Hand-over note: camera quadcopter

I came back today from a toy brand that sells radio-controlled models through hobby shops and department stores. They want a palm-sized quadcopter with a fixed camera looking forward, for beginners from 14 up. They expect to sell 200,000 a year.

What they need:
- It sits in their standard gift tray with its blades on: 135 mm square and 35 mm high.
- It weighs no more than 60 g in flight, so that a knock does no harm.
- Six minutes in hover on one charge. Full thrust is at least 2.5 times the weight, so that a beginner can catch a fall.
- It pairs with their own 2.4 GHz handset and obeys it at 30 m.
- Their charger is for one 3.7 V lithium cell and has a BT2.0 plug. Owners swap the battery in the field without tools.
- Video goes to a microSD card that the owner can take out. Recording starts and stops on the craft, and the horizon should come out level.
- At dusk the pilot must be able to tell nose from tail.
- It is flown in living rooms and in gardens on calm, dry days. It will hit furniture, and it should survive falls from 1 m onto a wooden floor.
- Owners fit new blades at home. The brand's repair counters must be able to open the craft with a small screwdriver and close it again.

Our side is an ordinary toy factory: a toolroom, blow and injection moulding, thermoforming, rubber presses, metal stamping, printing, and manual and automatic assembly. Our usual suppliers cover die castings, springs, turned parts, fasteners, circuit boards, small motors, cells, optics and cable.

# The design

**What hover asks**

The limit is 60 g; I aim for 50 g. That is 0.49 N, or 0.12 N a rotor in hover. Thrust of 2.5 times the weight asks for 0.31 N each, and I load the structure with 0.39 N.

I set the motors in a square, 65 mm between neighbours, with 55 mm blades. Over the discs that makes 65 + 55 = 120 mm, with 10 mm between neighbouring discs. Blades of 65 mm on a 70 mm square would fill the tray exactly. They would cut the ideal hover power by 15 %, since it falls as 1/diameter, but the tips would touch the tray's sides. I keep 7.5 mm of air on each side and pay for it in flight time.

Each blade pair sits straight on the 1 mm shaft of a brushed coreless motor, 8.5 mm by 20 mm. At 15,000 rpm a volt it gives 60 / (2π × 15,000) = 0.637 mN m an amp. I estimate 0.6 mN m for hover, so 0.94 A. The motor should stand 1.5 A continuously, which is 0.95 mN m, and gives 1.75 mN m at 2.75 A. Thrust rises with torque: 0.12 × 1.75 / 0.6 = 0.35 N a rotor, or 2.9 times the weight in all. Brushless motors would need 24 power switches against four, on a board that I want no bigger than 20 by 30 mm. The bearings are the two bronze bushes inside each motor. Diagonal pairs turn the same way, so the torques cancel.

The cell is an 802040 pouch of 380 mAh, rated 30C. Full throttle takes 4 × 2.75 + 0.25 = 11.25 A, and the cell gives 0.38 × 30 = 11.4 A, so there is almost nothing spare. The BT2.0 plug stands 9 A continuously and 15 A at the peak. The flight control, whose software is still to be written, must therefore cut full throttle back after two seconds to 1.5 A a motor, 6.25 A in all, which still lifts about 1.5 times the weight. A heating test with repeated bursts must prove the two seconds. Unplugging it is the power switch.

**Three storeys in 31 mm**

The cell and the flight board are each 20 mm wide. Side by side they need a body about 42 mm wide, with its corners well under the rotors. Stacked, the body is 30.6 mm wide. From the belly at z 2.2 upward come the camera board at z 5, the cell from z 8 to 16, the flight board at z 18.4, and the canopy. The hub tops reach 24.5 + 6.4 = 30.9 mm.

The lens sits low in the nose, 8.2 mm above the ground. The front edges of the rotor discs are 30 mm ahead of it and 19 mm higher, about 32° above its axis, so a lens that sees less than that upward has no blades in its picture. Two keys in the nose flank the lens module's square block and keep the horizon level. The module compresses its own frames. The camera board writes them to the card, which enters from the side, and its record button lies 0.3 mm inside the belly, in a dish for a fingertip.

The cell slides in from the tail, and its middle lies 3 mm aft to balance the camera. A moulded holder gives it a bay of 20.7 by 40.6 by 8.8 mm, because pouches vary and swell. Two leaf jaws squeeze it by 0.35 mm each. Behind it stands a 2 mm catch on two springs cut from the holder's floor, pressed down with a thumb. The holder's roof keeps the pouch off the flight board's screw heads.

**Pods that hold the motor, and arms that let go**

A circuit board cut as an X could carry the motors too, but then a broken arm takes the electronics with it. Separate arms would add four joints that must stay square. I mould canopy, arms and motor pods as one upper shell, which carries the flight board. A lower shell closes the body and carries camera and cell. Its four struts shut the arms' wire channels, then sweep down beside the pods and cover the wires there.

An arm is 6.4 mm wide and about 5 mm deep. Thrust hardly loads it: 0.39 N × 46 mm = 18 N mm, taken right to the centre of the craft, over 3 mm³ for the upper half alone gives 6 MPa. ABS stands about 40. Crashes matter more. A screw at each pod would leave the slender arm as the first thing to give, so each strut hooks into the upper arm instead. The barb overlaps its ledge by 0.4 mm on a 55° ramp. I estimate that 4 to 7 N upward on the pod slides it off, and that it presses home again by hand. The locating peg inboard of it is a cone with 12° sides, so it leaves its hole as the arm bends.

A moulded bore needs draft, and a drafted bore alone would not grip a straight can. Mine runs from 8.52 mm at the seat to 8.86 near the top. Four crush ribs do the gripping: they are 0.2 mm tight across the can at their lower ends and 0.08 mm higher up. Below them, four slots about 2 mm wide let air reach the can. Dry use allows these openings.

**Moulds, boards and wires**

At 200,000 a year the shells and holder are injection moulded in ABS with walls of about 1 mm. The upper shell's holes all open upward or downward, so a two-plate mould makes it. The lower shell needs two slides, for the lens bore and the card slot; its hook barbs are formed through windows from below. In the holder, openings in the floor let the lower mould half form the roof, ears and jaws.

Propellers are moulded in PP, in two hands, with one dot on clockwise blades and two on the others; the arms carry the same dots. Three flats on a 0.9 mm circle grip the shaft even in the widest bore. The feet are compression-moulded EPDM. Both boards are 0.8 mm FR4, populated and reflowed in panels. Motors, cell, plugs, camera module, card socket, switch, lamps and screws are bought.

Motor and lamp wires run under the motor, up a groove inboard of it and along the arm, through a notched guide, to pads at the flight board's edge. The AWG20 power wires are squeezed into 1.6 mm slots in the canopy, to keep a tug on the plug off the solder. The aerial is about 29 mm of wire above the flight board, close to a quarter wave at 2.4 GHz.

Assembly starts with the upper shell upside down: flight board with its lamps and power lead, two screws. Pod lamps and motors then go in from above and are soldered. The lower shell takes lens, camera board and holder with four screws. Two wires from the camera board are then soldered to the flight board. The halves close on four hooks and two screws from below. Feet, propellers, card and battery follow. Repair goes the same way back, with a soldering iron for a motor.

**Against the brief**

- Tray: met, 120 mm square and 30.9 mm high.
- Mass: 50 g by estimate as drawn, against the limit of 60 g. The larger cell, deeper arms and latch make it about 57 g. Only 3 g under the limit isn't proof, so their masses must be summed and a complete craft weighed.
- Thrust: 2.9 times the weight by estimate, and 2.6 with the larger cell; to be tested. The 4 × 0.35 = 1.4 N is 2.5 times the weight of 57 g, so deeper arms and latch may add 2 g together, which leaves nothing spare; if the thrust measured is less, the motors must be stronger. Full thrust lasts two seconds; the 4 × 0.19 = 0.76 N after that is 1.4 times the weight of 57 g.
- Six minutes: missed on paper. The motors alone take 4 × 0.94 A, or 14 W, which empties the cell in 6.1 minutes. Boards and lamps bring it to 4 A: 0.38 / 4 × 60 = 5.7 minutes, with no reserve. The mass limit has room for a larger cell, but the bay would have to grow. It must: 500 mAh adds about 5 g with the bay, and arms and latch up to 2 g, so hover takes 4 × 0.94 × 57 / 50 + 0.25 = 4.54 A and empties the cell in 0.5 / 4.54 × 60 = 6.6 minutes. That leaves only a tenth for reserve, so six minutes are still to be proved in flight, and thrust drops to 2.5 times the weight. At the same width and thickness such a pouch is about 40 × 500 / 380 = 53 mm long, so the catch, the balance and the leads behind the tail have to be worked out anew.
- Handset and 30 m: to be tested. The radio chip has to suit the handset's protocol, which we must ask of the brand.
- Charger: voltage and plug agree, one 3.7 V cell with a BT2.0 plug. Its charging current is still to be asked and checked against the cell's limit.
- Battery change without tools: met in layout; I estimate 2 N on the catch, to be tested.
- Card, recording on the craft and level horizon: met in layout. The button stands only 0.2 mm proud of its dish's floor and travels 0.25 mm, so a flat press stops 0.05 mm short. The button must get 0.1 mm longer, which still leaves it inside the belly, and its press by a fingertip is to be tested.
- Nose from tail at dusk: blue lamps in the front pods and eyes, red in the rear pods. One small red lamp also sits in the nose; to be tested at distance.
- Falls from 1 m: missed. A hard blow on one pod can still bend its arm, because I kept the arm slender. A tail-first fall may throw the cell past its catch. The upper arms must get deeper, by as much as drops on one pod ask, and their hooks be set anew, since a stiffer arm lifts off them at a higher force. A rigid latch, turned by hand across the bay's mouth, must back the catch, and its pivot has to find a place clear of the power lead; arms and latch cost a little mass.
- Knocks on furniture: not shown. The blades reach 27.5 mm from the shaft and the pods 10.9 mm, so the blades strike first. Flights into table edges must prove blades and shafts before release.
- New blades at home: to be tested. The grip may reach 55 N by estimate, a hard pull for fingers that may draw the motor out of its pod. The box therefore holds a fork, stamped from 0.4 mm hard spring steel with a 1.2 mm slot for the shaft, that enters the 0.5 mm gap under the hub and pries it off against the motor can.
- Opening with a screwdriver: met in layout, two screws and four hooks. The two camera wires still join the halves, and the hooks' release is to be tested.
- Dry use: met without seals.
- 200,000 a year: not shown. Moulded parts and panelled boards suit it, but mould cavities, cycle times and the time for soldering have to be worked out.

One more weak spot is mine. The motor's press fit keeps the pod's ring at an estimated 23 MPa, and 35 at the tightest, which is high for ABS over years. The ribs must bite less or the ring get thicker, and warm storage tests must then show that it neither cracks nor lets go.

Not yet in the model that follows:
- Release waits for the larger cell and bay, the tail latch, the deeper arms with their hooks, the longer button, and the lower stress in the pods' rings.
- The blade fork, a loose stamping for the box, is still to be drawn, before the first sale.

design.py (build123d, millimetres) builds the pieces and their assembly, and ends with product, the parts list, where each made piece names the folder of its shop programs. Its other words: bodies: what moves as one, the first standing still; joins: how the copies of a body hold; joints: a tree, each at 0 in the pose drawn; after: joints that move first; flexible: thin and springy; stops: copies that meet at the end of a range; cables: drawn only; order: each copy with the way it comes from, and how far; show: about six seconds of the product at work; along: threaded on before the wire is fixed; limbs: a latch, tab or flap that bends as part of its piece; yearly: how many are made in a year; spec: the ratings, loads, sizes and flows of such a product; aside: pushed off its place meanwhile; drives: what moves each axis; balances: it walks, flies, swims or balances; harnesses: wires and cables with their ends, holds and runs, cut to length; tolerances: datums, sizes and fits that matter, by piece. Part 1 of 2:

FILE: design.py
"""Palm-sized camera quadcopter. The nose points to -Y, so the craft's own left is +X."""
import math
from bisect import bisect
from functools import cache
from itertools import accumulate

from build123d import *


# Frame
SHAFT_PITCH = 65
ARM_REACH = SHAFT_PITCH / math.sqrt(2)
ARM_ANGLES = {"front left": -45, "front right": -135, "rear right": 135, "rear left": 45}
WALL = 1.0
DRAFT, LEAST_DRAFT = 1.0, 0.6
LEAD_IN = 0.3
SEAM = 15
NOSE_SEAM, NOSE_RAMP = 12.6, (-23.5, -19)
TAIL_RIM, TAIL_RAMP = 17.0, (18.3, 19.3)
RAMP_HALF = 12.5

# Canopy and its spine: y, half width, base, top, fullness (2 is an ellipse)
CANOPY = [(-29.3, 4.8, 11.8, 15.6, 1.9), (-27.5, 7.0, 11.8, 16.5, 2.0), (-24, 9.7, 11.8, 17.9, 2.2), (-21, 11.2, 12.6, 19.0, 2.3),
          (-16.5, 12.8, 13.8, 22.0, 2.3), (-9, 14.6, 14.2, 24.7, 2.25), (-1, 15.3, 14.2, 25.4, 2.2), (7, 14.9, 14.2, 24.5, 2.25),
          (14, 13.7, 14.2, 23.2, 2.4), (18, 12.2, 14.2, 22.4, 2.5), (22, 9.9, 15.2, 21.6, 2.5), (27, 7.0, 16.0, 20.4, 2.4),
          (31, 3.6, 16.2, 18.9, 2.2), (32.4, 1.2, 16.2, 17.7, 2.0)]
SPINE = [(-28.8, 1.3, 14.9, 16.2, 1.4), (-24, 2.4, 16.9, 18.6, 1.3), (-21, 2.3, 18.2, 20.0, 1.4), (-16.5, 2.4, 20.9, 22.5, 2.2),
         (-9, 3.0, 23.5, 25.2, 3.0), (-1, 3.0, 24.2, 25.8, 3.0), (7, 2.8, 23.3, 24.9, 3.0), (14, 2.3, 22.0, 23.55, 2.6),
         (22, 1.4, 20.5, 21.85, 2.0)]
CREST = [(-16, 24.6), (-9, 27.1), (-2, 28.0)]  # y and height of each tooth's point
TOOTH_HEIGHT, TOOTH_WIDTH, TOOTH_LENGTH = 3.2, 3.0, 6.4
EYE_X, EYE_Y, EYE_SPLAY, EYE_SOCKET = 7.6, -18.4, 22, (2.1, 2.2)
BROW = [(0, 3.6, 16.6, 20.6, 2.6), (3, 3.8, 17.6, 21.9, 2.5), (7, 2.6, 19.6, 22.9, 2.2)]  # rows behind the eye
GILL_AT, GILL, GILL_FLOOR = (11.6, -7), (3.6, 1.1), 17
SHOULDER_TOP, CANOPY_TOP = 23, 26

# Hull: y, half width at the seam, half width at the crease, bottom, fullness
HULL = [(-28.4, 6.3, 5.2, 4.0, 3.4), (-26.5, 8.2, 7.2, 2.8, 4.2), (-24, 9.9, 9.0, 2.3, 4.8), (-21, 11.0, 10.5, 2.2, 5.0),
        (-16.5, 12.6, 12.1, 2.2, 5.0), (-9, 14.5, 13.7, 2.2, 5.0), (-1, 15.2, 14.2, 2.2, 5.0), (7, 14.8, 13.9, 2.2, 5.0),
        (14, 13.6, 13.0, 2.2, 5.0), (17.5, 12.5, 12.1, 2.5, 5.0), (20, 11.8, 11.4, 3.4, 5.0)]
CREASE, CREASE_STEP, BELLY = 8.4, 0.3, 2.2
FLUTE_AT, FLUTE, FLUTE_TOP, FLUTE_SPLAY, FLUTE_LEAN = (11.6, -19.6), 2, 7.9, 20, 7
HULL_FRONT, HULL_REAR = -26.5, 19.4  # inner face of the nose wall, outer face of the transom
NOSE_Y, HOUSING_WIDTH, HOUSING_BOTTOM, HOUSING_CORNER = -29.4, 11.4, 3.5, 3.8
LENS_Z, LENS_D, LENS_SEAT, BEZEL_D, BEZEL_HEIGHT = 8.2, 6.6, 6.7, 8.4, 0.7
LENS_RIB, LENS_RIB_ANGLES = [(3.12, -0.5), (3.15, 2.2), (3.4, 3)], (60, 180, 300)

# Arm and pod, about the motor's axis with +X outboard. Rows: x, half width, base, top, fullness
ARM = [(-33, 5.4, 14.4, 20.0, 2.8), (-28, 3.9, 14.4, 18.7, 3.0), (-24, 3.3, 14.4, 18.2, 3.4), (-17, 3.2, 14.4, 18.1, 3.4), (-12, 3.6, 14.4, 17.9, 3.4),
       (-8, 4.7, 14.4, 17.8, 3.4), (-4, 5.9, 14.4, 18.1, 3.4), (0, 6.3, 14.4, 18.7, 3.4), (4, 5.7, 14.4, 19.1, 3.2), (7, 4.4, 14.4, 18.9, 2.8),
       (9.5, 2.7, 14.4, 17.8, 2.5), (10.6, 1.4, 14.4, 16.6, 2.2), (10.9, 0.6, 14.4, 15.7, 2.0)]
ARM_TOP, POD_TOP = 19, 21
CHANNEL_END = -8.1
POD_RIM = [(10.4, 0), (9.2, 2.3), (6.8, 4.05), (3.8, 5.3), (0, 5.9), (-3.5, 5.2), (-5.7, 2.9), (-6.4, 0)]
POD_TIP = [(4.6, 0), (4.3, 1.7), (3.5, 3.3), (2.05, 4.5), (0, 5.0), (-2.6, 4.25), (-4.4, 2.25), (-4.95, 0)]
POD_BOTTOM, POD_EDGE = 0.9, 0.5
POD_FLOOR, SUMP_D, TROUGH = 1.8, 6.0, (8.1, 2.4)  # the floor ties the pod's fingers together and covers the wires
SLOT_WIDTH, SLOT_TOP, SLOT_ANGLES = 2.0, 11.7, (45, 135, 225, 315)
SLOT_ROOT = 3.9  # the slots run out through the floor's rim
SLIT_WIDTH, SLIT_END = 1.5, 8.95
WEB_X = 5.0  # the web between motor and lamp closes the pod's ring down to the slots
GROOVE_WIDTH, GROOVE_MOUTH, GROOVE_ROOF = 2.6, 4.7, [(-6.8, 16.8), (-5, 14.3)]
STRUT_LINE = [(-30, 8.2), (-27.2, 10.8), (-24.2, 12.5), (-20, 13.1), (-15, 13.05), (-11.9, 12.6), (-10.3, 11.6), (-9.3, 10.2), (-8.45, 7.9),
              (-7.85, 5.4), (-7.3, 3.5), (-6.45, BELLY)]
TOE_X = -5.3
STRUT_WIDTH, STRUT_LEAN, STRUT_EDGE, STRUT_WALL = 6.2, 4.5, 0.7, 1.0
GUSSET_X, GUSSET_BOTTOM, GUSSET_HALF = -8.0, 11.2, (3.5, 4.5)
HOOK_X, HOOK_THICK, HOOK_WIDTH, HOOK_LEDGE, HOOK_TOP = -9.1, (1.02, 0.9), 1.4, 16.4, 17.8
HOOK_BARB, HOOK_RAMP, HOOK_LAND = 0.5, 55, 0.1  # the ramp takes up the mouldings' scatter and lets go at 4 to 7 N on the pod
HOOK_WINDOW = [(-10.5, 0.85), (-7.4, 1.6)]
PEG_AT, PEG_D, PEG_TOP, PEG_BOSS_D = (-16.5, -1.25), 1.1, 16.2, 2.4
PEG_TIP_D, PEG_TAPER = 0.7, 12  # the cone slides out of its hole as the arm unhooks
GUIDE_X, GUIDE_NOTCH_TOP = -22.5, 16.8
MOTOR_NOTCH, LAMP_NOTCH = (0.95, 1.45), (-1.2, 1.05)  # y and width of each pair's notch in the wire guide
FOOT_BUTTON_D = 4.8
FOOT_HOLE_D, FOOT_STEM_D, FOOT_BARB_D, FOOT_POINT = 2.4, 2.5, 3.3, (1.9, 2.9)
MARK_D, MARK_DEPTH, MARK_PITCH = 0.9, 0.25, 1.8  # one dot on clockwise arms and blades, two on the others
ARM_MARK, BLADE_MARK = (-15.5, 18.0), (5.5, 3.6)  # place and height of the first dot

# Coreless motor 8520
CAN_D, CAN_LENGTH, CAN_WALL, CAN_Z = 8.5, 20, 0.4, 4
SHAFT_D, SHAFT_OUT = 1.0, 5
POD_BORE, POD_MOUTH, POD_MOUTH_Z = 8.52, 8.86, 17.4  # the drafted bore pilots the can at its seat and is clear of it above
RIB = [(4.15, SLOT_TOP - 0.5), (4.21, 15.2), (4.48, 16.7)]  # radius and height of the crush rib over each slot
RIB_POINT, SLIM_RIB_POINT = 90, 60  # the slim ribs round lamps and lens crush before the thin walls behind them yield
SHAFT_TAIL, COMMUTATOR_D = 0.8, 1.8
TUBE_D, BUSH_D, BUSH_LENGTH, TUBE_END = 2.6, 2.0, 1.8, 5.4
MAGNET_D, MAGNET_LENGTH, COIL_D, COIL_WALL, CAP_HEIGHT = 6.1, 11.6, 7.4, 0.5, 1.4

# Propeller. Blade rows: radius, leading edge, trailing edge, blade angle, thickness
PROP_Z, HUB_D, HUB_HEIGHT, PROP_BORE, BORE_DEPTH = 24.5, 4.0, 6.4, 0.98, 4.5
FLATS_D, BORE_TOLERANCE = 0.9, 0.06  # three flats grip the 8520 motor's 1 mm shaft in the widest bore too
BLADE_Z, BLADE_EDGE = 3.0, 0.5  # blades thick enough for the melt to fill
BLADE = [(1.2, 1.1, -1.1, 30, 1.2), (4, 1.8, -2.0, 29, 1.05), (8, 2.9, -3.7, 24, 0.95), (13, 3.5, -4.4, 18, 0.9), (19, 3.3, -3.8, 13, 0.85),
         (24, 2.5, -2.6, 11, 0.85), (26.6, 1.5, -1.4, 10, 0.8), (27.5, 0.5, -0.4, 10, 0.7)]
CAMBER = 0.035
THRUST = 0.39  # newtons a rotor at 31,000 rpm; hover takes 0.12 at 17,000
PROP_ANGLES = {"front left": -40, "front right": 40, "rear right": -25, "rear left": 55}

# Screws: 1.2 mm thread-forming pan heads
SCREW_D, HEAD_D, HEAD_HEIGHT, PILOT_D, CLEAR_D, BOSS_D = 1.2, 2.3, 1.0, 0.95, 1.45, 3.0
BOARD_SCREW, HOLDER_SCREW, SHELL_SCREW = 4, 4, 5
POSTS, POST_SEAT, POST_END, SOCKET_TOP = [(12.8, 0), (-12.8, 0)], 12.0, 13.2, 14.4
POST_D, NEST_D, WELL_D, PILOT_SPARE = 2.7, 2.85, 3.1, 0.5

# Flight board
BOARD_THICK = 0.8
FLIGHT_Z, FLIGHT_WIDTH, FLIGHT_FRONT, FLIGHT_REAR, FLIGHT_CLIP = 18.4, 20, -14, 16, 3.5
FLIGHT_SCREWS = [(-3.6, -10.6), (3.4, 11.2)]
ARM_PADS, ARM_PAD_STEP = (7.9, 8.1), 1.7  # each arm's pads at the board's edge: the motor's pair to one side, the lamp's to the other
SUPPLY_PADS, FEED_PADS, AERIAL_PAD = [(-2.2, 14.3), (0.6, 14.3)], (3.8, -12.8), (2.5, -12.5)

# Camera board, card and switch
CAMERA_Z, CAMERA_WIDTH, CAMERA_FRONT, CAMERA_REAR = 5.0, 18, -17, 15
CAMERA_PEGS, CAMERA_PEG_D, CAMERA_HOLE_D = [(7.1, -7), (-7.1, -7), (-7.1, 12.8)], 1.2, 1.4
CARD, CARD_AT = (15, 11, 0.76), (5.3, 8.5, 3.9)  # microSD
SOCKET, SOCKET_X, SILL_X = (11.4, 12.0, 1.4), 2.8, 9.3
SWITCH_AT, SWITCH, BUTTON_D, BUTTON_TRAVEL = (0, -4), (4.5, 4.5, 1.5), 2.4, 0.25
CHAMBER_TOP, COLLAR = 0.5, (3.2, 0.4)
BUTTON_SUNK, DISH_D, DISH_DEPTH = 0.3, 7.5, 0.5  # the belly takes a landing, and a fingertip reaches the button in its dish
STATUS_AT, STATUS_HOLE_D = (6, 0.6), 1.8  # the recording lamp, beside the card slot
MICROPHONE_AT, SOUND_HOLE_D = (-5.8, 8.5), 2
FLEX_SOCKET_Y, CAMERA_PADS = -12.4, (7, -10.6)
SENSOR, BARREL_LENGTH = (7, 2.6), 3.4
GLASS_D, GLASS_SEAT = 1.8, 2.3

# Battery and holder
CELL, CELL_Z, CELL_FRONT = (20, 40, 8), 8.0, -17
BAY = (20.7, 40.6, 8.8)  # takes an 802040 pack that is 0.5 over in width and length and has swollen by a tenth
HOLDER_WALL, CELL_SQUEEZE = 1.0, 0.35
HOLDER_RIM, RIM_FRONT, HOLDER_STOP = 9.4, -12.5, (19, 13)
BUTTRESS_AT, BUTTRESS = (10.2, -19.1), (3.8, 1.4)  # ribs in the hull that back the holder's end stop
FLEX_WINDOW_Y, FLEX_WINDOW = -13.7, (17.6, 6.4)
ROOF_WIDTH, ROOF_ENDS, ROOF_RAMP, BRIDGE = 9.6, (-11, 21.8), (1.2, 0.45), 6.8
EAR_X, EAR_END, EAR_TOP, EAR_ROOT, EAR_BOSS_D = 12.8, 13.4, 13.9, 11.48, 3.1
CHEEK_AT, CHEEK, CHEEK_GAP = (10.95, 5.2), (1.0, 3.5), 4.5
HOLDER_SCREWS = [(x * EAR_X, y * CHEEK_AT[1]) for x in (1, -1) for y in (-1, 1)]
JAW_Y, JAW_TIP, JAW_Z, JAW_THICK = 14.5, 15.7, (10.2, 14.2), 0.95
CATCH_WIDTH, CATCH_HEIGHT, CATCH_RAMP = 17.2, 2.0, 4.4
CATCH_NOTCH, CATCH_SILL = (7, 4.6), 5.3  # x and width of the transom's notches, whose sills stop the catch's springs
CATCH_PIVOT, CATCH_SWING = 9.5, 9.5
HOLDER_FEET = [(x, y) for x, _ in CAMERA_PEGS[:2] for y in (CAMERA_PEGS[0][1], CHEEK_AT[1])]
TONGUE_WIDTH, TONGUE_PLAY = 4.4, 0.15

# Power lead and its plug
RELIEF_Y, RELIEF_Z, RELIEF_SLOT, RELIEF_LENGTH = 20.4, 19.7, 1.6, 2.6  # each 1.94 mm wire is squeezed into a slot of its own
OUTLET_AT, OUTLET, OUTLET_TOP, OUTLET_ANGLE = (-5, 27.6), (5.5, 4.4), 18.4, 150  # the lead leaves above the cell's way
PLUG_AT = (2, 37, 6.5)  # the mated plugs hang on their leads behind the tail
PLUG, PLUG_NOSE, PLUG_GRIP, PLUG_PITCH = (7, 6.2, 3.6), (4, 5, 2.4), 4, 2.2  # BT2.0

# Lamps
POD_LAMP_X, POD_LAMP_Z, LAMP_SEAT = 6.95, 13.5, 3.85
LAMP_RIB, LAMP_RIB_ANGLES = [(1.72, POD_LAMP_Z - 0.5), (1.75, POD_LAMP_Z + 1.8), (2.0, POD_LAMP_Z + 2.8)], (55, 125, 235, 305)
LAMP_D, LAMP_HEIGHT, LAMP_FLANGE, LAMP_PITCH, LAMP_LEGS = 3, 5.2, 3.8, 2.54, 1.2  # T-1 LED
LEG, LEG_LAP = 0.4, 2
NOSE_LAMP = (3, 4, 2)  # 2 x 3 x 4 rectangular LED
EYE_LAMP_D, EYE_LAMP_LENGTH, EYE_BASE = 1.8, 3.0, (3.3, 1.6, 2.4)  # 1.8 mm LED on its oblong base, laid flat
EYE_LAMP_Y, EYE_Z = -15.9, 18.4
LAMP_WINDOW_X, LAMP_WINDOW, LAMP_WINDOW_TOP = 9.8, (3, 2), 16.2  # the pod lamp shines out sideways and down to the pilot

MIN_Z, MAX_Z = (Align.CENTER, Align.CENTER, Align.MIN), (Align.CENTER, Align.CENTER, Align.MAX)
SLOPE = math.tan(math.radians(DRAFT))
ARM_PLACES = {name: Rot(0, 0, angle) * Pos(ARM_REACH, 0, 0) for name, angle in ARM_ANGLES.items()}
EYE_PLACES = [Pos(side * EYE_X, EYE_Y) * Rot(0, 0, side * EYE_SPLAY) for side in (1, -1)]
HOLDER_Z = CELL_Z - HOLDER_WALL
BAY_HALF, CATCH_Y, ROOF_Z = BAY[0] / 2, CELL_FRONT + BAY[1], CELL_Z + BAY[2]
ROOF_TOP = ROOF_Z + HOLDER_WALL
EAR_Z = EAR_TOP - HOLDER_WALL
CHEEK_END, JAW_GRIP = CHEEK_AT[1] + CHEEK[1] / 2, CELL[0] / 2 - CELL_SQUEEZE


# ---------------------------------------------------------------- shapes that the pieces share

def even(rows, count):
    """Rows at even steps, on curves that pass through the given ones without overshooting."""
    steps = [math.hypot(b[0] - a[0], b[1] - a[1]) for a, b in zip(rows, rows[1:])]
    rates = [[(v - u) / h for u, v in zip(a, b)] for a, b, h in zip(rows, rows[1:], steps)]
    slopes = [rates[0], *([2 * p * q / (p + q) if p * q > 0 else 0 for p, q in zip(a, b)] for a, b in zip(rates, rates[1:])), rates[-1]]
    out = []
    for i in range(count):
        s, k = i * sum(steps) / (count - 1), 0
        while k < len(steps) - 1 and s > steps[k]:
            s, k = s - steps[k], k + 1
        t, h = s / steps[k], steps[k]
        out.append([(1 + 2 * t) * (1 - t) ** 2 * a + t * (1 - t) ** 2 * h * p + t * t * (3 - 2 * t) * b + t * t * (t - 1) * h * q
                    for a, b, p, q in zip(rows[k], rows[k + 1], slopes[k], slopes[k + 1])])
    return out


def inset(rows, moves):
    """The rows of the room behind a wall: each column moves by its amount, square to the skin."""
    near = [(rows[max(k - 1, 0)], rows[min(k + 1, len(rows) - 1)]) for k in range(len(rows))]
    return [[v + move * math.hypot(1, (b[i] - a[i]) / (b[0] - a[0])) for i, (v, move) in enumerate(zip(row, moves))]
            for row, (a, b) in zip(rows, near)]


def arch(half, base, top, fullness, lean=4):
    """Half a superellipse from (half, base) over (0, top); its sides lean in by the draft."""
    high = top - base
    side = math.tan(math.radians(lean)) * abs(high)
    turns = [k * math.pi / 400 for k in range(201)]
    fine = [Vector((half - side * (r := math.sin(t) ** (2 / fullness))) * abs(math.cos(t)) ** (2 / fullness), base + high * r) for t in turns]
    run = [0, *accumulate((b - a).length for a, b in zip(fine, fine[1:]))]
    spots = [(bisect(run, s := run[-1] * k / 6) - 1, s) for k in range(6)]
    right = [fine[i] + (fine[i + 1] - fine[i]) * ((s - run[i]) / (run[i + 1] - run[i])) for i, s in spots]
    ways = [Vector(-side, way * high).normalized() * (run[-1] / 6) for way in (1, -1)]
    return Edge.make_spline([*right, Vector(0, top), *(Vector(-p.X, p.Y) for p in right[::-1])], ways, parameters=list(range(13)), scale=False)


def across_y(y):
    return Plane.XZ.offset(-y)


def across_x(x):
    return Plane.YZ.offset(x)


def vault(rows, across):
    """A smooth, flat-bottomed body through arched sections."""
    return Solid.make_loft([across(at) * Wire([arch(half, base, top, n), Edge.make_line((-half, base), (half, base))])
                            for at, half, base, top, n in rows])


def tub(rows, top, step=0):
    """A round-bilged body with a flared band above its crease, which stands out by step."""
    sections = []
    for y, half, waist, bottom, n in rows:
        side = [(waist, CREASE), *([(waist + step, CREASE + step)] if step else []), (half, top)]
        band = Wire.make_polygon([*((-x, z) for x, z in side), *side[::-1]], close=False)
        sections.append(across_y(y) * Wire([arch(waist, CREASE, bottom, n), *band.edges()]))
    return Solid.make_loft(sections)


def turned(*profile):
    """A profile of (radius, height) revolved about Z."""
    with BuildPart() as part:
        with BuildSketch(Plane.XZ):
            Polygon(*profile, align=None)
        revolve(axis=Axis.Z)
    return part.part


def pin(at, d, tip, root, draft=DRAFT):
    """An upright round boss or core pin: d across at the height tip, and thicker toward the height root."""
    length, base = abs(root - tip), Plane((*at, tip), x_dir=(0, 1, 0), z_dir=(0, 0, root - tip))
    return Solid.make_cone(d / 2, d / 2 + length * math.tan(math.radians(draft)), length, base)


def rod(at, d, z0, z1):
    return Solid.make_cylinder(d / 2, z1 - z0, Plane((*at, z0)))


def peg(at, d, root, tip):
    """An upright locating peg with a lead-in at its tip."""
    with BuildPart() as part:
        add(rod(at, d, min(root, tip), max(root, tip)))
        chamfer(part.edges().sort_by(Axis.Z)[-1 if tip > root else 0], LEAD_IN)
    return part.part


def pad(at, length, width, tip, root, draft=DRAFT):
    """An upright rib or core blade: length by width at the height tip, and thicker toward the height root."""
    grow = 2 * abs(root - tip) * math.tan(math.radians(draft))
    with BuildPart() as block:
        for z, more in ((tip, 0), (root, grow)):
            with BuildSketch(Plane((*at, z))):
                Rectangle(length + more, width + more)
        loft(ruled=True)
    return block.part


def wall_boss(at, d, tip, root, toward, draft=DRAFT):
    """A boss that is joined fully to the wall which lies at the angle toward."""
    with BuildPart() as boss:
        for z, wide in ((tip, d), (root, d + 2 * abs(root - tip) * math.tan(math.radians(draft)))):
            with BuildSketch(Plane((*at, z)).rotated((0, 0, toward))):
                SlotCenterPoint((2, 0), (0, 0), wide)
        loft(ruled=True)
    return boss.part


def crush_ribs(crest, angles, point=SLIM_RIB_POINT):
    """Ribs in the wall of a bore about Z; crest lists their radius at each height, and point is their angle."""
    half = 0.8 * math.tan(math.radians(point / 2))
    with BuildPart() as rib:
        for radius, z in crest:
            with BuildSketch(Plane((radius, 0, z))):
                Polygon((0, 0), (0.8, -half), (0.8, half), align=None)
        loft(ruled=True)
    return [Rot(0, 0, angle) * rib.part for angle in angles]


def outward(at):
    return 0 if at[0] > 0 else 180


def on_arms(*shapes):
    return [place * shape for place in ARM_PLACES.values() for shape in shapes]


def ramp(profile, toward):
    """A step in the parting between the arms: a side profile (y, z) whose flanks lean in toward that height."""
    with BuildPart() as step:
        with BuildSketch(Plane.YZ):
            Polygon(*profile, align=None)
        extrude(amount=20, both=True)
        with BuildSketch(Plane.XZ):
            way = math.copysign(4, toward - SEAM)
            flank = [(RAMP_HALF + 0.4, SEAM - way), (RAMP_HALF - 0.4, SEAM + way)]
            Polygon(*flank, *[(-x, z) for x, z in flank[::-1]], align=None)
        extrude(amount=100, both=True, mode=Mode.INTERSECT)
    return step.part


@cache
def below_seam(tail=False):
    """All that lies under the seam of the two shells; with tail, also under the raised rim of the canopy's tail."""
    with BuildPart() as under:
        with Locations((0, 0, SEAM)):
            Box(130, 130, 35, align=MAX_Z)
        add(ramp([(-70, NOSE_SEAM), (NOSE_RAMP[0], NOSE_SEAM), (NOSE_RAMP[1], SEAM), (-70, SEAM)], NOSE_SEAM), mode=Mode.SUBTRACT)
        if tail:
            add(ramp([(TAIL_RAMP[0], SEAM), (40, SEAM), (38, TAIL_RIM), (TAIL_RAMP[1], TAIL_RIM)], TAIL_RIM))
    return under.part


# ---------------------------------------------------------------- upper shell

@cache
def upper_skin():
    """Canopy, spine, crest, brows, arms and pod lids as one solid that reaches a little past the seam."""
    with BuildPart() as skin:
        add(vault(even(CANOPY, 30), across_y))
        add(vault(even(SPINE, 22), across_y))
        for y, top in CREST:
            with BuildSketch(Plane((0, y, top - TOOTH_HEIGHT))):
                Polygon((-TOOTH_WIDTH / 2, -1.2), (TOOTH_WIDTH / 2, -1.2), (0.7, TOOTH_LENGTH), (-0.7, TOOTH_LENGTH), align=None)
            with BuildSketch(Plane((0, y, top))):
                Polygon((-0.25, -0.2), (0.25, -0.2), (0.2, 0.4), (-0.2, 0.4), align=None)
            loft(ruled=True)
        add([place * vault(even(BROW, 7), across_y) for place in EYE_PLACES])
        add(on_arms(vault(even(ARM, 30), across_x)))
    return skin.part


@cache
def pod():
    """The tapered pod under a lid, with a gusset toward the arm."""
    with BuildPart() as cone:
        for outline, z in ((POD_TIP, POD_BOTTOM), (POD_RIM, SEAM)):
            points = [Vector(x, y, z) for x, y in outline] + [Vector(x, -y, z) for x, y in outline[-2:0:-1]]
            add(Face(Wire([Edge.make_spline(points, periodic=True, parameters=list(range(len(points) + 1)))])))
        loft(ruled=True)
        fillet(cone.faces().sort_by(Axis.Z)[0].edges(), POD_EDGE)
        for z, less in ((SEAM, 0), (GUSSET_BOTTOM, 0.3)):
            half = [(GUSSET_X + less, GUSSET_HALF[0] - less), (-3, GUSSET_HALF[1] - 3.5 * less)]
            with BuildSketch(Plane.XY.offset(z)):
                Polygon(*[(x, -y) for x, y in half], *half[::-1], align=None)
        loft(ruled=True)
    return cone.part


@cache
def pod_slots():
    """Four cooling slots, the lamp's window, and the wire ways down the outboard side and up the inboard side. All are open downward."""
    with BuildPart() as groove:
        for z, more in ((HOOK_LEDGE + 0.1, 0), (0, 0.17)):
            half = [(GUSSET_X - 0.3, GROOVE_MOUTH / 2 + more), (more - SLOT_ROOT, GROOVE_WIDTH / 2 + more)]
            with BuildSketch(Plane.XY.offset(z)):
                Polygon(*[(x, -y) for x, y in half], *half[::-1], align=None)
        loft(ruled=True)
        with BuildSketch(Plane.XZ):
            Polygon(*GROOVE_ROOF, *[(0, z) for _, z in GROOVE_ROOF[::-1]], align=None)
        extrude(amount=GROOVE_MOUTH, both=True, mode=Mode.SUBTRACT)
    middle, length = ((SLOT_ROOT + SLIT_END) / 2, 0), SLIT_END - SLOT_ROOT
    slit = pad(middle, length, SLIT_WIDTH, POD_LAMP_Z, 0, LEAST_DRAFT) + pad((LAMP_WINDOW_X, 0), *LAMP_WINDOW, LAMP_WINDOW_TOP, 0, LEAST_DRAFT)
    slit -= pad((0, 0), 2 * WEB_X, 2 * SLIT_WIDTH, SLOT_TOP, SEAM, LEAST_DRAFT)
    return [groove.part, slit, *(Rot(0, 0, angle) * pad(middle, length, SLOT_WIDTH - 0.1, SLOT_TOP, 0, LEAST_DRAFT) for angle in SLOT_ANGLES)]


def rim_notches():
    """Notches in the canopy's rim for the nose lamp and the power lead."""
    return [pad((0, NOSE_Y + 2), NOSE_LAMP[0] + 0.3, NOSE_LAMP[1] + 2, NOSE_SEAM + NOSE_LAMP[2] + 0.15, NOSE_SEAM - 1),
            Pos(*OUTLET_AT) * Rot(0, 0, OUTLET_ANGLE) * pad((0, 0), *OUTLET, OUTLET_TOP, SEAM, 3 * DRAFT)]


@cache
def upper_room():
    """The hollow of canopy and arms, round the bosses, hook ledges and wire guides that hang in it."""
    canopy = inset(even(CANOPY, 30), (0, -WALL, 0, -WALL, 0))[1:-2]
    channel = even([row for row in inset(ARM, (0, -WALL, 0, -WALL, 0)) if row[0] <= 0], 14)
    with BuildPart() as guide:
        add(pad((GUIDE_X, 0), WALL, 6, SEAM + 0.1, ARM_TOP))
        add([pad((GUIDE_X, y), 3, width - 0.05, GUIDE_NOTCH_TOP, SEAM) for y, width in (MOTOR_NOTCH, LAMP_NOTCH)], mode=Mode.SUBTRACT)
    with BuildPart() as way:
        add(vault([(x, half, base - 0.3, top, n) for x, half, base, top, n in channel], across_x))
        split(bisect_by=across_x(CHANNEL_END), keep=Keep.BOTTOM)
        add(pad((HOOK_X - 1.4, 0), 2.6, HOOK_WIDTH, HOOK_LEDGE - WALL, ARM_TOP), mode=Mode.SUBTRACT)
        add(wall_boss(PEG_AT, PEG_BOSS_D, SEAM - 1.5, ARM_TOP, -90), mode=Mode.SUBTRACT)
        add(guide.part, mode=Mode.SUBTRACT)
    with BuildPart() as relief:
        (left, _), (right, _), mouth = *SUPPLY_PADS, ROOF_TOP + 0.1
        add(pad((0, RELIEF_Y), 2 * RAMP_HALF, WALL, mouth, CANOPY_TOP))
        add(pad(((left + right) / 2, RELIEF_Y), right - left + RELIEF_SLOT + 2 * WALL, RELIEF_LENGTH, mouth, CANOPY_TOP))
        for x in (left, right):
            add(pad((x, RELIEF_Y), RELIEF_SLOT - 0.05, 4, RELIEF_Z + 2.5, SEAM, LEAST_DRAFT), mode=Mode.SUBTRACT)
            add(pad((x, RELIEF_Y), RELIEF_SLOT, 4, mouth + 0.45, TAIL_RIM, 30), mode=Mode.SUBTRACT)
    with BuildPart() as room:
        add(vault([(y, half, base - 0.3, top, n) for y, half, base, top, n in canopy], across_y))
        add(on_arms(way.part))
        add(relief.part, mode=Mode.SUBTRACT)
        add(rim_notches())
        add([pad((x, EYE_LAMP_Y - EYE_LAMP_LENGTH / 2), EYE_BASE[0] + 0.3, EYE_LAMP_LENGTH + 0.5, EYE_Z + EYE_BASE[2] / 2 + 0.15, SEAM)
             for x in (EYE_X, -EYE_X)])
        add([wall_boss(at, BOSS_D + 0.2, POST_END, CANOPY_TOP, outward(at)) for at in POSTS], mode=Mode.SUBTRACT)
        add([pin(at, BOSS_D, FLIGHT_Z + BOARD_THICK, CANOPY_TOP) for at in FLIGHT_SCREWS], mode=Mode.SUBTRACT)
    return room.part


def upper_stubs():
    """What reaches down past the seam: the pods, and the ends of the two screw posts."""
    ends = [peg(at, POST_D, SEAM, POST_END) & pin(at, POST_D - 0.1, POST_END, SEAM) for at in POSTS]
    return [*on_arms(pod()), *ends]


def pilot(at, mouth, end, d=PILOT_D):
    """A cored hole, d across at half its depth, with a lead-in at its mouth."""
    way, taper = math.copysign(1, end - mouth), abs(end - mouth) / 2 * math.tan(math.radians(LEAST_DRAFT))
    with BuildPart() as hole:
        with BuildSketch(Plane.XZ):
            Polygon((0, mouth - 0.1 * way), (d / 2 + 0.35, mouth - 0.1 * way), (d / 2 + taper, mouth + 0.25 * way), (d / 2 - taper, end), (0, end),
                    align=None)
        revolve(axis=Axis.Z)
    return Pos(*at) * hole.part


def upper_holes_below():
    """Slots and holes that are open downward."""
    return [*on_arms(*pod_slots(), pilot(PEG_AT, SEAM, PEG_TOP + 0.3, PEG_D + 0.25), pilot((0, 0), POD_BOTTOM, POD_FLOOR, FOOT_HOLE_D)),
            *(pilot(at, POST_END, POST_SEAT + SHELL_SCREW + PILOT_SPARE) for at in POSTS),
            *(pilot(at, FLIGHT_Z + BOARD_THICK, FLIGHT_Z + BOARD_SCREW + PILOT_SPARE) for at in FLIGHT_SCREWS)]


@cache
def upper_holes_above():
    """Motor bores with the wires' room under them, lamp seats, hook windows, eyes, gills and the arms' dots: all are open upward."""
    with BuildPart() as window:
        with BuildSketch(Plane.XY.offset(HOOK_LEDGE)):
            Polygon(*[(x, -y) for x, y in HOOK_WINDOW], *HOOK_WINDOW[::-1], align=None)
        extrude(amount=3, taper=-3)
    with BuildPart() as bore:
        with BuildSketch(Plane.XZ):
            Polygon((0, CAN_Z), (POD_BORE / 2, CAN_Z), (POD_MOUTH / 2, POD_MOUTH_Z), (POD_MOUTH / 2 + 0.45, POD_TOP), (0, POD_TOP), align=None)
        revolve(axis=Axis.Z)
        add(crush_ribs(RIB, SLOT_ANGLES, RIB_POINT), mode=Mode.SUBTRACT)
        add([pin((0, 0), SUMP_D, POD_FLOOR, CAN_Z), pad((0, 0), *TROUGH, POD_FLOOR, CAN_Z)])
    with BuildPart() as seat:
        with BuildSketch(Plane.XZ):
            Polygon((0, POD_LAMP_Z), (LAMP_SEAT / 2, POD_LAMP_Z), (LAMP_SEAT / 2, POD_LAMP_Z + 1.5),
                    (LAMP_SEAT / 2 + 0.08, POD_TOP), (0, POD_TOP), align=None)
        revolve(axis=Axis.Z)
        add(crush_ribs(LAMP_RIB, LAMP_RIB_ANGLES), mode=Mode.SUBTRACT)
    with BuildPart() as socket:
        for z, more in ((SEAM, 0), (SHOULDER_TOP, 0.3)):
            with BuildSketch(Plane.XY.offset(z)):
                Ellipse(EYE_SOCKET[0] + more, EYE_SOCKET[1] + more, rotation=90)
                split(bisect_by=across_y(0.05 + more))
        loft(ruled=True)
    gills = [pad((side * GILL_AT[0], GILL_AT[1]), GILL[1], GILL[0], GILL_FLOOR, SHOULDER_TOP, 2 * DRAFT) for side in (1, -1)]
    dots = [place * pin((ARM_MARK[0] + k * MARK_PITCH, 0), MARK_D, ARM_MARK[1] - MARK_DEPTH, ARM_TOP, 10)
            for arm, place in enumerate(ARM_PLACES.values()) for k in range(1 + arm % 2)]
    return [*on_arms(bore.part, Pos(POD_LAMP_X, 0) * seat.part, window.part), *(place * socket.part for place in EYE_PLACES), *gills, *dots]


def make_upper_shell():
    with BuildPart() as shell:
        add(upper_skin())
        add(upper_room(), mode=Mode.SUBTRACT)
        add(below_seam(tail=True), mode=Mode.SUBTRACT)
        add(upper_stubs())
        add(upper_holes_above(), mode=Mode.SUBTRACT)
        add(upper_holes_below(), mode=Mode.SUBTRACT)
    return shell.part


# ---------------------------------------------------------------- lower shell

def strut_flanks(wall):
    """The leaning sides of a strut, or of the channel in it."""
    half, lean = STRUT_WIDTH / 2 - wall, math.tan(math.radians(STRUT_LEAN))
    with BuildPart() as wedge:
        with BuildSketch(Plane.YZ):
            Polygon((half - SEAM * lean, 0), (half + 2 * lean, SEAM + 2), (-half - 2 * lean, SEAM + 2), (SEAM * lean - half, 0), align=None)
        extrude(amount=-40)
    return wedge.part


@cache
def strut():
    """A lower arm: it closes the channel, then sweeps down beside the pod and covers the wire groove."""
    root, toe = STRUT_LINE[0], STRUT_LINE[-1]
    with BuildPart() as arm:
        with BuildSketch(Plane.XZ):
            with BuildLine():
                Spline(*STRUT_LINE)
                Polyline(toe, (TOE_X, BELLY), (TOE_X, SEAM + 0.4), (root[0], SEAM + 0.4), root)
            make_face()
        extrude(amount=5, both=True)
        add(strut_flanks(0), mode=Mode.INTERSECT)
        fillet([e for e in arm.edges() if e.geom_type != GeomType.LINE and e.length > 20], STRUT_EDGE)
    return arm.part


@cache
def strut_channel():
    """The wire channel in a strut, round the plinth of its locating peg; its side walls end at the pod's gusset."""
    line = Edge.make_spline([Vector(p) for p in STRUT_LINE])
    floor = [line @ (k / 30) + (line % (k / 30)).rotate(Axis.Z, 90) * STRUT_WALL for k in range(31)] + [Vector(TOE_X + 1, BELLY + 0.4)]
    with BuildPart() as width:
        add(strut_flanks(-0.3))
        split(bisect_by=Plane((GUSSET_X - 0.15, 0, SEAM), z_dir=(1, 0, 0.05)), keep=Keep.TOP)
        add(strut_flanks(STRUT_WALL))
    with BuildPart() as way:
        with BuildSketch(Plane.XZ):
            with BuildLine():
                Spline(*floor)
                Polyline(floor[-1], (floor[-1].X + 0.8, SEAM + 1), (floor[0].X, SEAM + 1), floor[0])
            make_face()
        extrude(amount=5, both=True)
        add(width.part, mode=Mode.INTERSECT)
        add(wall_boss(PEG_AT, 2 * PEG_D, SEAM + 1.5, SEAM - 3, -90), mode=Mode.SUBTRACT)
    return way.part


@cache
def lower_skin():
    """Hull, lens housing and struts as one solid that reaches a little past the seam."""
    with BuildPart() as skin:
        add(tub(even(HULL, 24), SEAM + 0.6, CREASE_STEP))
        split(bisect_by=Plane((0, HULL_REAR, SEAM), z_dir=(0, 1, -2 * SLOPE)), keep=Keep.BOTTOM)
        with BuildSketch(across_y(NOSE_Y)) as housing:
            flank = [(HOUSING_WIDTH / 2 - 0.5, HOUSING_BOTTOM), (HOUSING_WIDTH / 2, NOSE_SEAM + 0.3)]
            Polygon(*flank, *[(-x, z) for x, z in flank[::-1]], align=None)
            fillet(housing.vertices().group_by(Axis.Y)[0], HOUSING_CORNER)
        extrude(amount=5, dir=(0, 1, 0))
        add(on_arms(strut()))
    return skin.part


@cache
def lower_room():
    """The hollow of hull and struts with the battery's doorway, round the screw wells, bosses, buttresses, board pegs and card sill.
    Two keys flank the camera's square block and keep its horizon level."""
    with BuildPart() as keys:
        with BuildSketch(Plane.XY.offset(BELLY)):
            side, end = SENSOR[0] / 2 - 0.02, HULL_FRONT + SENSOR[1] - 0.1
            Polygon((side, HULL_FRONT - 0.5), (side + 1.1, HULL_FRONT - 0.5), (side + 1.1, end), (side + LEAD_IN, end), (side, end - 0.7), align=None)
            mirror(about=Plane.YZ)
        extrude(amount=LENS_Z + SENSOR[0] / 2 - 0.5 - BELLY, taper=LEAST_DRAFT, dir=(0, 0, 1))
    with BuildPart() as room:
        add(tub(inset(even(HULL, 24), (0, -WALL, -WALL, WALL, 0)), SEAM + 0.9))
        split(bisect_by=Plane((0, HULL_REAR - WALL, SEAM), z_dir=(0, 1, -2 * SLOPE)), keep=Keep.BOTTOM)
        split(bisect_by=Plane((0, HULL_FRONT, LENS_Z - SENSOR[0] / 2), z_dir=(0, 1, 0.6 * SLOPE)), keep=Keep.TOP)
        add(on_arms(strut_channel()))
        add(pad((0, HULL_REAR), BAY[0], 4, CELL_Z, SEAM + 1.2))
        add([pad((x * CATCH_NOTCH[0], HULL_REAR), CATCH_NOTCH[1], 3.6, CATCH_SILL, CELL_Z + 1) for x in (1, -1)])
        add(keys.part, mode=Mode.SUBTRACT)
        add([wall_boss(at, WELL_D + 1.6, SOCKET_TOP, 1, outward(at), LEAST_DRAFT) for at in POSTS], mode=Mode.SUBTRACT)
        ears = [(x + math.copysign(EAR_BOSS_D / 2 - SCREW_D, x), y) for x, y in HOLDER_SCREWS]
        add([wall_boss(at, EAR_BOSS_D, EAR_Z, 1, outward(at), LEAST_DRAFT) for at in ears], mode=Mode.SUBTRACT)
        add([pin(at, HEAD_D + 0.3, EAR_TOP - 0.2, SEAM + 0.5) for at in HOLDER_SCREWS])
        add([pad((x * BUTTRESS_AT[0], BUTTRESS_AT[1]), *BUTTRESS, HOLDER_STOP[1], 1, LEAST_DRAFT) for x in (1, -1)], mode=Mode.SUBTRACT)
        add(pad((SILL_X + 3, CARD_AT[1]), 6, CARD[1] + 2.4, CARD_AT[2] + 0.4, 2.5, 0), mode=Mode.SUBTRACT)
        add([pin(at, 2 * CAMERA_PEG_D, CAMERA_Z, 2.5) for at in CAMERA_PEGS], mode=Mode.SUBTRACT)
        add([pin(at, CAMERA_PEG_D - 0.2, CAMERA_Z + 0.7, CAMERA_Z, 8) for at in CAMERA_PEGS], mode=Mode.SUBTRACT)
    return room.part


def hook_catch(reach):
    """The point of a hook's ramped catch face that lies so far inboard of its shank."""
    return HOOK_X - reach, HOOK_LEDGE + reach * math.tan(math.radians(HOOK_RAMP))


@cache
def lower_stubs():
    """What reaches up past the seam from each strut: its crash hook and its locating peg."""
    root, crest = hook_catch(0), hook_catch(HOOK_BARB)
    with BuildPart() as hook:
        with BuildSketch(Plane.XZ):
            Polygon((HOOK_X, 10.6), (HOOK_X + HOOK_THICK[0], 9.0), (HOOK_X + HOOK_THICK[1], HOOK_TOP), (HOOK_X + 0.1, HOOK_TOP),
                    (crest[0], crest[1] + HOOK_LAND), crest, root, align=None)
        extrude(amount=HOOK_WIDTH, both=True)
        add(pad((HOOK_X, 0), 4, HOOK_WIDTH - 0.1, HOOK_TOP + 0.1, 8, LEAST_DRAFT), mode=Mode.INTERSECT)
    return on_arms(hook.part, pin(PEG_AT, PEG_TIP_D, PEG_TOP, SEAM, PEG_TAPER))


def lower_holes_below():
    """Screw wells, flutes, the button's dish, holes for microphone and lamp, and the windows through which the hooks' barbs are moulded."""
    with BuildPart() as window:
        with BuildSketch(Plane.XZ):
            Polygon((HOOK_X - 1.2, 8), (HOOK_X, 8), hook_catch(0), hook_catch(1.05), align=None)
        extrude(amount=HOOK_WIDTH / 2 + 0.1, both=True)
    hole, inside = BUTTON_D / 2 + 0.3, BELLY + WALL + 0.3
    dish = turned((0, BELLY - 0.1), (DISH_D / 2 + 0.4, BELLY - 0.1), (hole + 0.2, BELLY + DISH_DEPTH), (hole, inside), (0, inside))
    flutes = [Pos(x * FLUTE_AT[0], FLUTE_AT[1]) * Rot(0, 0, -x * FLUTE_SPLAY) * pad((0, 0), FLUTE, FLUTE, FLUTE_TOP, 1, FLUTE_LEAN) for x in (1, -1)]
    return [*on_arms(window.part), *(wall_boss(at, WELL_D - 0.1, POST_SEAT, 0, outward(at), LEAST_DRAFT) for at in POSTS), *flutes,
            Pos(*SWITCH_AT) * dish, pin(MICROPHONE_AT, SOUND_HOLE_D, inside, 1, 5), pin(STATUS_AT, STATUS_HOLE_D, inside, 1, 15)]


def lower_holes_above():
    """The sockets in which the upper posts nest, their screw holes, and the holder's pilots."""
    sockets = [pin(at, NEST_D, POST_END, SEAM + 1, 3 * DRAFT) + rod(at, CLEAR_D, POST_SEAT, POST_END) for at in POSTS]
    return sockets + [pilot(at, EAR_Z, EAR_TOP - HOLDER_SCREW - PILOT_SPARE) for at in HOLDER_SCREWS]


def bezel():
    with BuildPart() as ring:
        with BuildSketch(across_y(NOSE_Y)):
            with Locations((0, LENS_Z)):
                Circle(BEZEL_D / 2)
        extrude(amount=BEZEL_HEIGHT)
        fillet(ring.edges().sort_by(Axis.Y)[0], 0.4)
    return ring.part


def lens_bore():
    with BuildPart() as bore:
        Cylinder(LENS_SEAT / 2, 6, align=MIN_Z)
        add(crush_ribs(LENS_RIB, LENS_RIB_ANGLES), mode=Mode.SUBTRACT)
    return Plane((0, HULL_FRONT + 0.2, LENS_Z), x_dir=(0, 0, 1), z_dir=(0, -1, 0)) * bore.part


def card_slot(reach=20):
    """The card's way through the hull's side; its mouth is open downward for a fingernail."""
    low, high, mouth = CARD_AT[2] - 0.3, CARD_AT[2] + CARD[2] + 0.2, SILL_X + WALL
    with BuildPart() as slot:
        with BuildSketch(across_y(CARD_AT[1])):
            Polygon((SILL_X, low), (mouth, low), (mouth + 0.4, 1), (reach, 1), (reach, high), (SILL_X, high), align=None)
        extrude(amount=CARD[1] / 2 + 0.25, both=True)
    return slot.part


def make_lower_shell():
    with BuildPart() as shell:
        add(lower_skin())
        add(lower_room(), mode=Mode.SUBTRACT)
        add(below_seam(), mode=Mode.INTERSECT)
        add(lower_holes_below(), mode=Mode.SUBTRACT)
        add([*lower_stubs(), bezel()])
        add([*lower_holes_above(), lens_bore(), card_slot()], mode=Mode.SUBTRACT)
    return shell.part


# ---------------------------------------------------------------- battery holder, foot, propellers

def holder_undersides():
    """The openings under the holder's roof with its ramp, under its bridge, its four ears and its two jaws."""
    low, (front, rear) = HOLDER_Z - 1, ROOF_ENDS
    with BuildPart() as openings:
        add(pad((0, (front + rear) / 2), ROOF_WIDTH + 0.2, rear - front + 0.2, ROOF_Z, low, LEAST_DRAFT))
        with BuildSketch(Plane.YZ):
            Polygon((rear - ROOF_RAMP[0], ROOF_Z), (rear + 0.1, ROOF_Z), (rear + 0.1, ROOF_Z + ROOF_RAMP[1]), align=None)
        extrude(amount=ROOF_WIDTH / 2 + 0.1, both=True)
        add(pad((0, 0), 2 * CHEEK_AT[0] - CHEEK[0], BRIDGE + 0.2, ROOF_Z, low, LEAST_DRAFT))
        add(pad((0, 0), 2 * EAR_X, CHEEK_GAP, ROOF_Z, low, LEAST_DRAFT))
        for x in (1, -1):
            add([pad((x * (EAR_ROOT + BOSS_D / 2), y), BOSS_D, CHEEK[1] + 0.3, EAR_Z, low, LEAST_DRAFT) for y in (CHEEK_AT[1], -CHEEK_AT[1])])
            with BuildSketch(Plane.XY.offset(low)):
                edge = [(BAY_HALF - 0.15, CHEEK_END), (JAW_GRIP - 0.25, JAW_TIP + 0.1), (EAR_X, JAW_TIP + 0.1), (EAR_X, CHEEK_END)]
                Polygon(*[(x * u, v) for u, v in edge[::-x]], align=None)
            extrude(amount=JAW_Z[0] - low)
    return openings.part


def catch_hollow():
    """The coring under the ramp of the battery's catch."""
    with BuildPart() as hollow:
        with BuildSketch(Plane.YZ):
            start, end = CATCH_Y + HOLDER_WALL, CATCH_Y + CATCH_RAMP - 0.4
            Polygon((start - 0.1, HOLDER_Z - 1), (end, HOLDER_Z - 1), (end, HOLDER_Z), (start, HOLDER_Z + CATCH_HEIGHT - 0.3), align=None)
        extrude(amount=CATCH_WIDTH / 2 - HOLDER_WALL, both=True)
    return hollow.part


def make_battery_holder():
    side, front, lens_back = CHEEK_AT[0] + CHEEK[0] / 2 + 0.15, CELL_FRONT - HOLDER_WALL - 0.2, HULL_FRONT + SENSOR[1] + TONGUE_PLAY
    with BuildPart() as holder:
        # the floor ends in two leaf springs, which carry the catch
        with BuildSketch(Plane.XY.offset(HOLDER_Z)):
            half = [(TONGUE_WIDTH / 2, lens_back), (TONGUE_WIDTH / 2, front), (CELL[0] / 2 - 0.3, front), (side, RIM_FRONT - 0.1),
                    (side, CHEEK_END), (BAY_HALF - 0.15, CHEEK_END), (CATCH_WIDTH / 2, ROOF_ENDS[1] - 1), (CATCH_WIDTH / 2, CATCH_Y + CATCH_RAMP)]
            Polygon(*half, *[(-x, y) for x, y in half[::-1]], align=None)
            with Locations((0, FLEX_WINDOW_Y)):
                RectangleRounded(*FLEX_WINDOW, 0.5, mode=Mode.SUBTRACT)
        extrude(amount=HOLDER_WALL)
        # the cell rides over the catch's ramp going in; a thumb presses the ramp down to let it out
        with BuildSketch(Plane.YZ):
            crest = CELL_Z + CATCH_HEIGHT
            Polygon((CATCH_Y, CELL_Z), (CATCH_Y + CATCH_RAMP, CELL_Z), (CATCH_Y + 0.7, crest), (CATCH_Y, crest), align=None)
        extrude(amount=CATCH_WIDTH / 2, both=True)
        # end stop, the pad behind the lens, and feet that hold the camera board down
        add(pad((0, CELL_FRONT - HOLDER_WALL / 2 - 0.1), HOLDER_STOP[0], HOLDER_WALL, HOLDER_STOP[1], CELL_Z))
        add(pad((0, (lens_back + front) / 2 + 0.25), HOLDER_WALL, front - lens_back + 0.4, HOLDER_RIM, CELL_Z))
        add([pin(at, 2 * CAMERA_PEG_D, CAMERA_Z + BOARD_THICK, HOLDER_Z) for at in HOLDER_FEET])
        for x in (1, -1):
            add(pad((x * CHEEK_AT[0], (RIM_FRONT - CHEEK_END) / 2), HOLDER_WALL, -RIM_FRONT - CHEEK_END, HOLDER_RIM, CELL_Z))
            # cheeks stand between cell and screws; each carries the bridge and a forked ear, and steps down under the arm's wires
            for y in (1, -1):
                near = CHEEK_GAP / 2 - 0.1
                add(pad((x * CHEEK_AT[0], y * (near + CHEEK_END) / 2), CHEEK[0], CHEEK_END - near, ROOF_TOP, CELL_Z, LEAST_DRAFT))
                add(pad((x * CHEEK_AT[0], y * CHEEK_END), 3, 5.4, SEAM, FLIGHT_Z), mode=Mode.SUBTRACT)
                with BuildSketch(Plane((0, y * CHEEK_AT[1], EAR_Z), x_dir=(x, 0, 0))):
                    with Locations((EAR_END, 0)):
                        Rectangle(EAR_END - CHEEK_AT[0], CHEEK[1], align=(Align.MAX, Align.CENTER))
                    SlotCenterPoint((EAR_END, 0), (EAR_X, 0), CLEAR_D, mode=Mode.SUBTRACT)
                extrude(amount=HOLDER_WALL)
            # a spring jaw, drawn slack, keeps the cell from rattling
            with BuildSketch(Plane.XY.offset(JAW_Z[0])):
                root, back = BAY_HALF + 0.1, JAW_GRIP + JAW_THICK
                leaf = [(root, CHEEK_END - 0.5), (JAW_GRIP, JAW_Y - 0.5), (JAW_GRIP, JAW_Y), (back - 0.5, JAW_TIP), (back, JAW_TIP),
                        (back, JAW_Y - 0.5), (root + JAW_THICK, CHEEK_END - 0.5)]
                Polygon(*[(x * u, v) for u, v in leaf[::-x]], align=None)
            extrude(amount=JAW_Z[1] - JAW_Z[0], taper=LEAST_DRAFT)
        # the roof keeps the pouch 0.6 below the flight board's screw heads, which lie in its notches, and shuts the power lead's slots
        add(pad((0, sum(ROOF_ENDS) / 2), ROOF_WIDTH, ROOF_ENDS[1] - ROOF_ENDS[0], ROOF_TOP, ROOF_Z))
        add(pad((0, 0), 2 * CHEEK_AT[0] - 0.2, BRIDGE, ROOF_TOP, ROOF_Z))
        add([wall_boss(at, HEAD_D + 0.4, ROOF_Z - 0.1, FLIGHT_Z, outward(at)) for at in FLIGHT_SCREWS], mode=Mode.SUBTRACT)
        add([holder_undersides(), catch_hollow()], mode=Mode.SUBTRACT)
    return holder.part

def make_foot():
    """A push-in buffer: its barb springs out over the pod's floor."""
    button, stem, barb = FOOT_BUTTON_D / 2, FOOT_STEM_D / 2, FOOT_BARB_D / 2
    with BuildPart() as foot:
        with BuildSketch(Plane.XZ) as section:
            Polygon((0, 0), (button - 0.4, 0), (button, POD_BOTTOM), (stem, POD_BOTTOM), (stem, POD_FLOOR), (barb, POD_FLOOR),
                    (barb, POD_FLOOR + LEAD_IN), (FOOT_POINT[0] / 2, FOOT_POINT[1]), (0, FOOT_POINT[1]), align=None)
            fillet(section.vertices().group_by(Axis.Y)[0].sort_by(Axis.X)[-1], 0.7)
        revolve(axis=Axis.Z)
    return foot.part


def blade_section(radius, lead, trail, angle, thick):
    """A cambered section with a narrow land at each edge."""
    rise, land = math.tan(math.radians(angle)), BLADE_EDGE / 2
    at = lambda share, up: Vector(radius, y := lead + (trail - lead) * share, BLADE_Z + y * rise + up)
    camber = CAMBER * (lead - trail)
    back = Edge.make_spline([at(0, land), at(0.4, camber + thick / 2), at(1, land)], parameters=[0, 0.4, 1])
    face = Edge.make_spline([at(1, -land), at(0.4, camber - thick / 2), at(0, -land)], parameters=[0, 0.6, 1])
    return Wire([back, Edge.make_line(at(1, land), at(1, -land)), face, Edge.make_line(at(0, -land), at(0, land))])


def two_blades(dots):
    """A counter-clockwise propeller with so many dots on the root of each blade."""
    blade = Solid.make_loft([blade_section(*row) for row in even(BLADE, 20)])
    blade += [pin((BLADE_MARK[0] + k * MARK_PITCH, 0), MARK_D, BLADE_MARK[1] + 2 * MARK_DEPTH, BLADE_Z + 0.1, 5) for k in range(dots)]
    with BuildPart() as propeller:
        with BuildSketch(Plane.XZ):
            with BuildLine():
                r, mouth = HUB_D / 2, PROP_BORE / 2 + LEAD_IN
                Polyline((0, HUB_HEIGHT), (0, mouth), (mouth, 0), (r - 0.3, 0), (r, 1.5), (r, HUB_HEIGHT - r))
                RadiusArc((r, HUB_HEIGHT - r), (0, HUB_HEIGHT), -r)
            make_face()
        revolve(axis=Axis.Z)
        with BuildSketch():
            Circle(PROP_BORE / 2)
            RegularPolygon(FLATS_D / 2, 3, major_radius=False, mode=Mode.INTERSECT)
        extrude(amount=BORE_DEPTH, mode=Mode.SUBTRACT)
        with PolarLocations(0, 2):
            add(blade)
    return propeller.part


def make_propeller_ccw():
    return two_blades(dots=2)


def make_propeller_cw():
    with BuildPart() as propeller:
        add(two_blades(dots=1))
        mirror(about=Plane.XZ, mode=Mode.REPLACE)
    return propeller.part


# ---------------------------------------------------------------- boards

FLIGHT_OUTLINE = [(x * side, y) for side in (1, -1) for x, y in [(FLIGHT_WIDTH / 2 - 0.7, FLIGHT_FRONT), (FLIGHT_WIDTH / 2, FLIGHT_FRONT + 2),
                  (FLIGHT_WIDTH / 2, FLIGHT_REAR - FLIGHT_CLIP), (FLIGHT_WIDTH / 2 - FLIGHT_CLIP, FLIGHT_REAR)][::side]]
CAMERA_OUTLINE = [(side * CAMERA_WIDTH / 2, y) for side in (1, -1) for y in (CAMERA_FRONT, CAMERA_REAR)[::side]]


def arm_pads(name, side):
    """Place and angle of a pair of wire pads on the flight board; side is 1 for that arm's motor and -1 for its lamp."""
    x, y, _ = (math.copysign(1, v) for v in ARM_PLACES[name].position)
    return x * ARM_PADS[0], y * ARM_PADS[1] + x * side * ARM_PAD_STEP, 90 - 90 * x


def bare_board(outline, holes, d):
    with BuildPart() as board:
        with BuildSketch():
            Polygon(*outline, align=None)
            with Locations(*holes):
                Circle(d / 2, mode=Mode.SUBTRACT)
        extrude(amount=BOARD_THICK)
    return board.part


def make_flight_board():
    return bare_board(FLIGHT_OUTLINE, FLIGHT_SCREWS, CLEAR_D)


def make_camera_board():
    return bare_board(CAMERA_OUTLINE, CAMERA_PEGS, CAMERA_HOLE_D)


# ---------------------------------------------------------------- bought parts

def make_motor_can():
    r, inside = CAN_D / 2, CAN_D / 2 - CAN_WALL
    with BuildPart() as can:
        add(turned((inside, 0), (r - 0.15, 0), (r, 0.3), (r, CAN_LENGTH), (BUSH_D / 2, CAN_LENGTH), (BUSH_D / 2, TUBE_END), (TUBE_D / 2, TUBE_END),
                   (TUBE_D / 2, CAN_LENGTH - CAN_WALL), (inside, CAN_LENGTH - CAN_WALL)))
        fillet(can.edges().filter_by(GeomType.CIRCLE).group_by(Axis.Z)[-1].sort_by(SortBy.RADIUS)[-1], 0.5)
    return can.part


def sleeve(outside, bore, length):
    with BuildPart() as part:
        Cylinder(outside / 2, length, align=MIN_Z)
        Hole(bore / 2)
    return part.part


def make_motor_magnet():
    return sleeve(MAGNET_D, TUBE_D, MAGNET_LENGTH)


def make_motor_bush():
    return sleeve(BUSH_D, SHAFT_D + 0.03, BUSH_LENGTH)


def make_motor_end_cap():
    with BuildPart() as cap:
        Cylinder(CAN_D / 2 - CAN_WALL, CAP_HEIGHT, align=MIN_Z)
        with Locations((0, 0, SHAFT_TAIL)):
            Cylinder(1.5, CAP_HEIGHT, align=MIN_Z, mode=Mode.SUBTRACT)
        with Locations((0, 0, CAP_HEIGHT)), PolarLocations(0, 2), Locations((2.7, COMMUTATOR_D / 2)):
            Box(1, 1.2, 1.7, align=MIN_Z)
    return cap.part


def make_motor_brush():
    with BuildPart() as brush:
        with Locations((0.7, COMMUTATOR_D / 2 + 0.06, CAP_HEIGHT + 1)):
            Box(3, 0.12, 1)
    return brush.part


def make_motor_shaft():
    with BuildPart() as shaft:
        with Locations((0, 0, SHAFT_TAIL)):
            Cylinder(SHAFT_D / 2, CAN_LENGTH + SHAFT_OUT - SHAFT_TAIL, align=MIN_Z)
        chamfer(shaft.edges().filter_by(GeomType.CIRCLE), 0.12)
    return shaft.part


def make_motor_armature():
    """Commutator, hub and the self-supporting coil."""
    r, hub = COIL_D / 2, TUBE_END - 0.15
    return turned((SHAFT_D / 2, CAP_HEIGHT + 0.2), (COMMUTATOR_D / 2, CAP_HEIGHT + 0.2), (COMMUTATOR_D / 2, hub - 1.2), (r, hub - 1.2),
                  (r, CAN_LENGTH - 1.4), (r - COIL_WALL, CAN_LENGTH - 1.4), (r - COIL_WALL, hub), (SHAFT_D / 2, hub))


def make_screw(length):
    with BuildPart() as screw:
        add(turned((0, -length), (0.15, -length), (SCREW_D / 2, 0.8 * SCREW_D - length), (SCREW_D / 2, 0),
                   (HEAD_D / 2, 0), (HEAD_D / 2, HEAD_HEIGHT), (0, HEAD_HEIGHT)))
        fillet(screw.edges().filter_by(GeomType.CIRCLE).sort_by(Axis.Z)[-1], 0.4)
        with Locations((0, 0, HEAD_HEIGHT)), PolarLocations(0, 2, angular_range=180):
            Box(1.3, 0.3, 0.6, align=MAX_Z, mode=Mode.SUBTRACT)
    return screw.part


def make_pod_lamp():
    with BuildPart() as lamp:
        Cylinder(LAMP_D / 2, LAMP_HEIGHT, align=MIN_Z)
        fillet(lamp.edges().sort_by(Axis.Z)[-1], LAMP_D / 2 - 0.1)
        Cylinder(LAMP_FLANGE / 2, 1, align=MIN_Z)
        with GridLocations(LAMP_PITCH, 0, 2, 1):
            Box(LEG, LEG, LAMP_LEGS, align=MAX_Z)
    return lamp.part
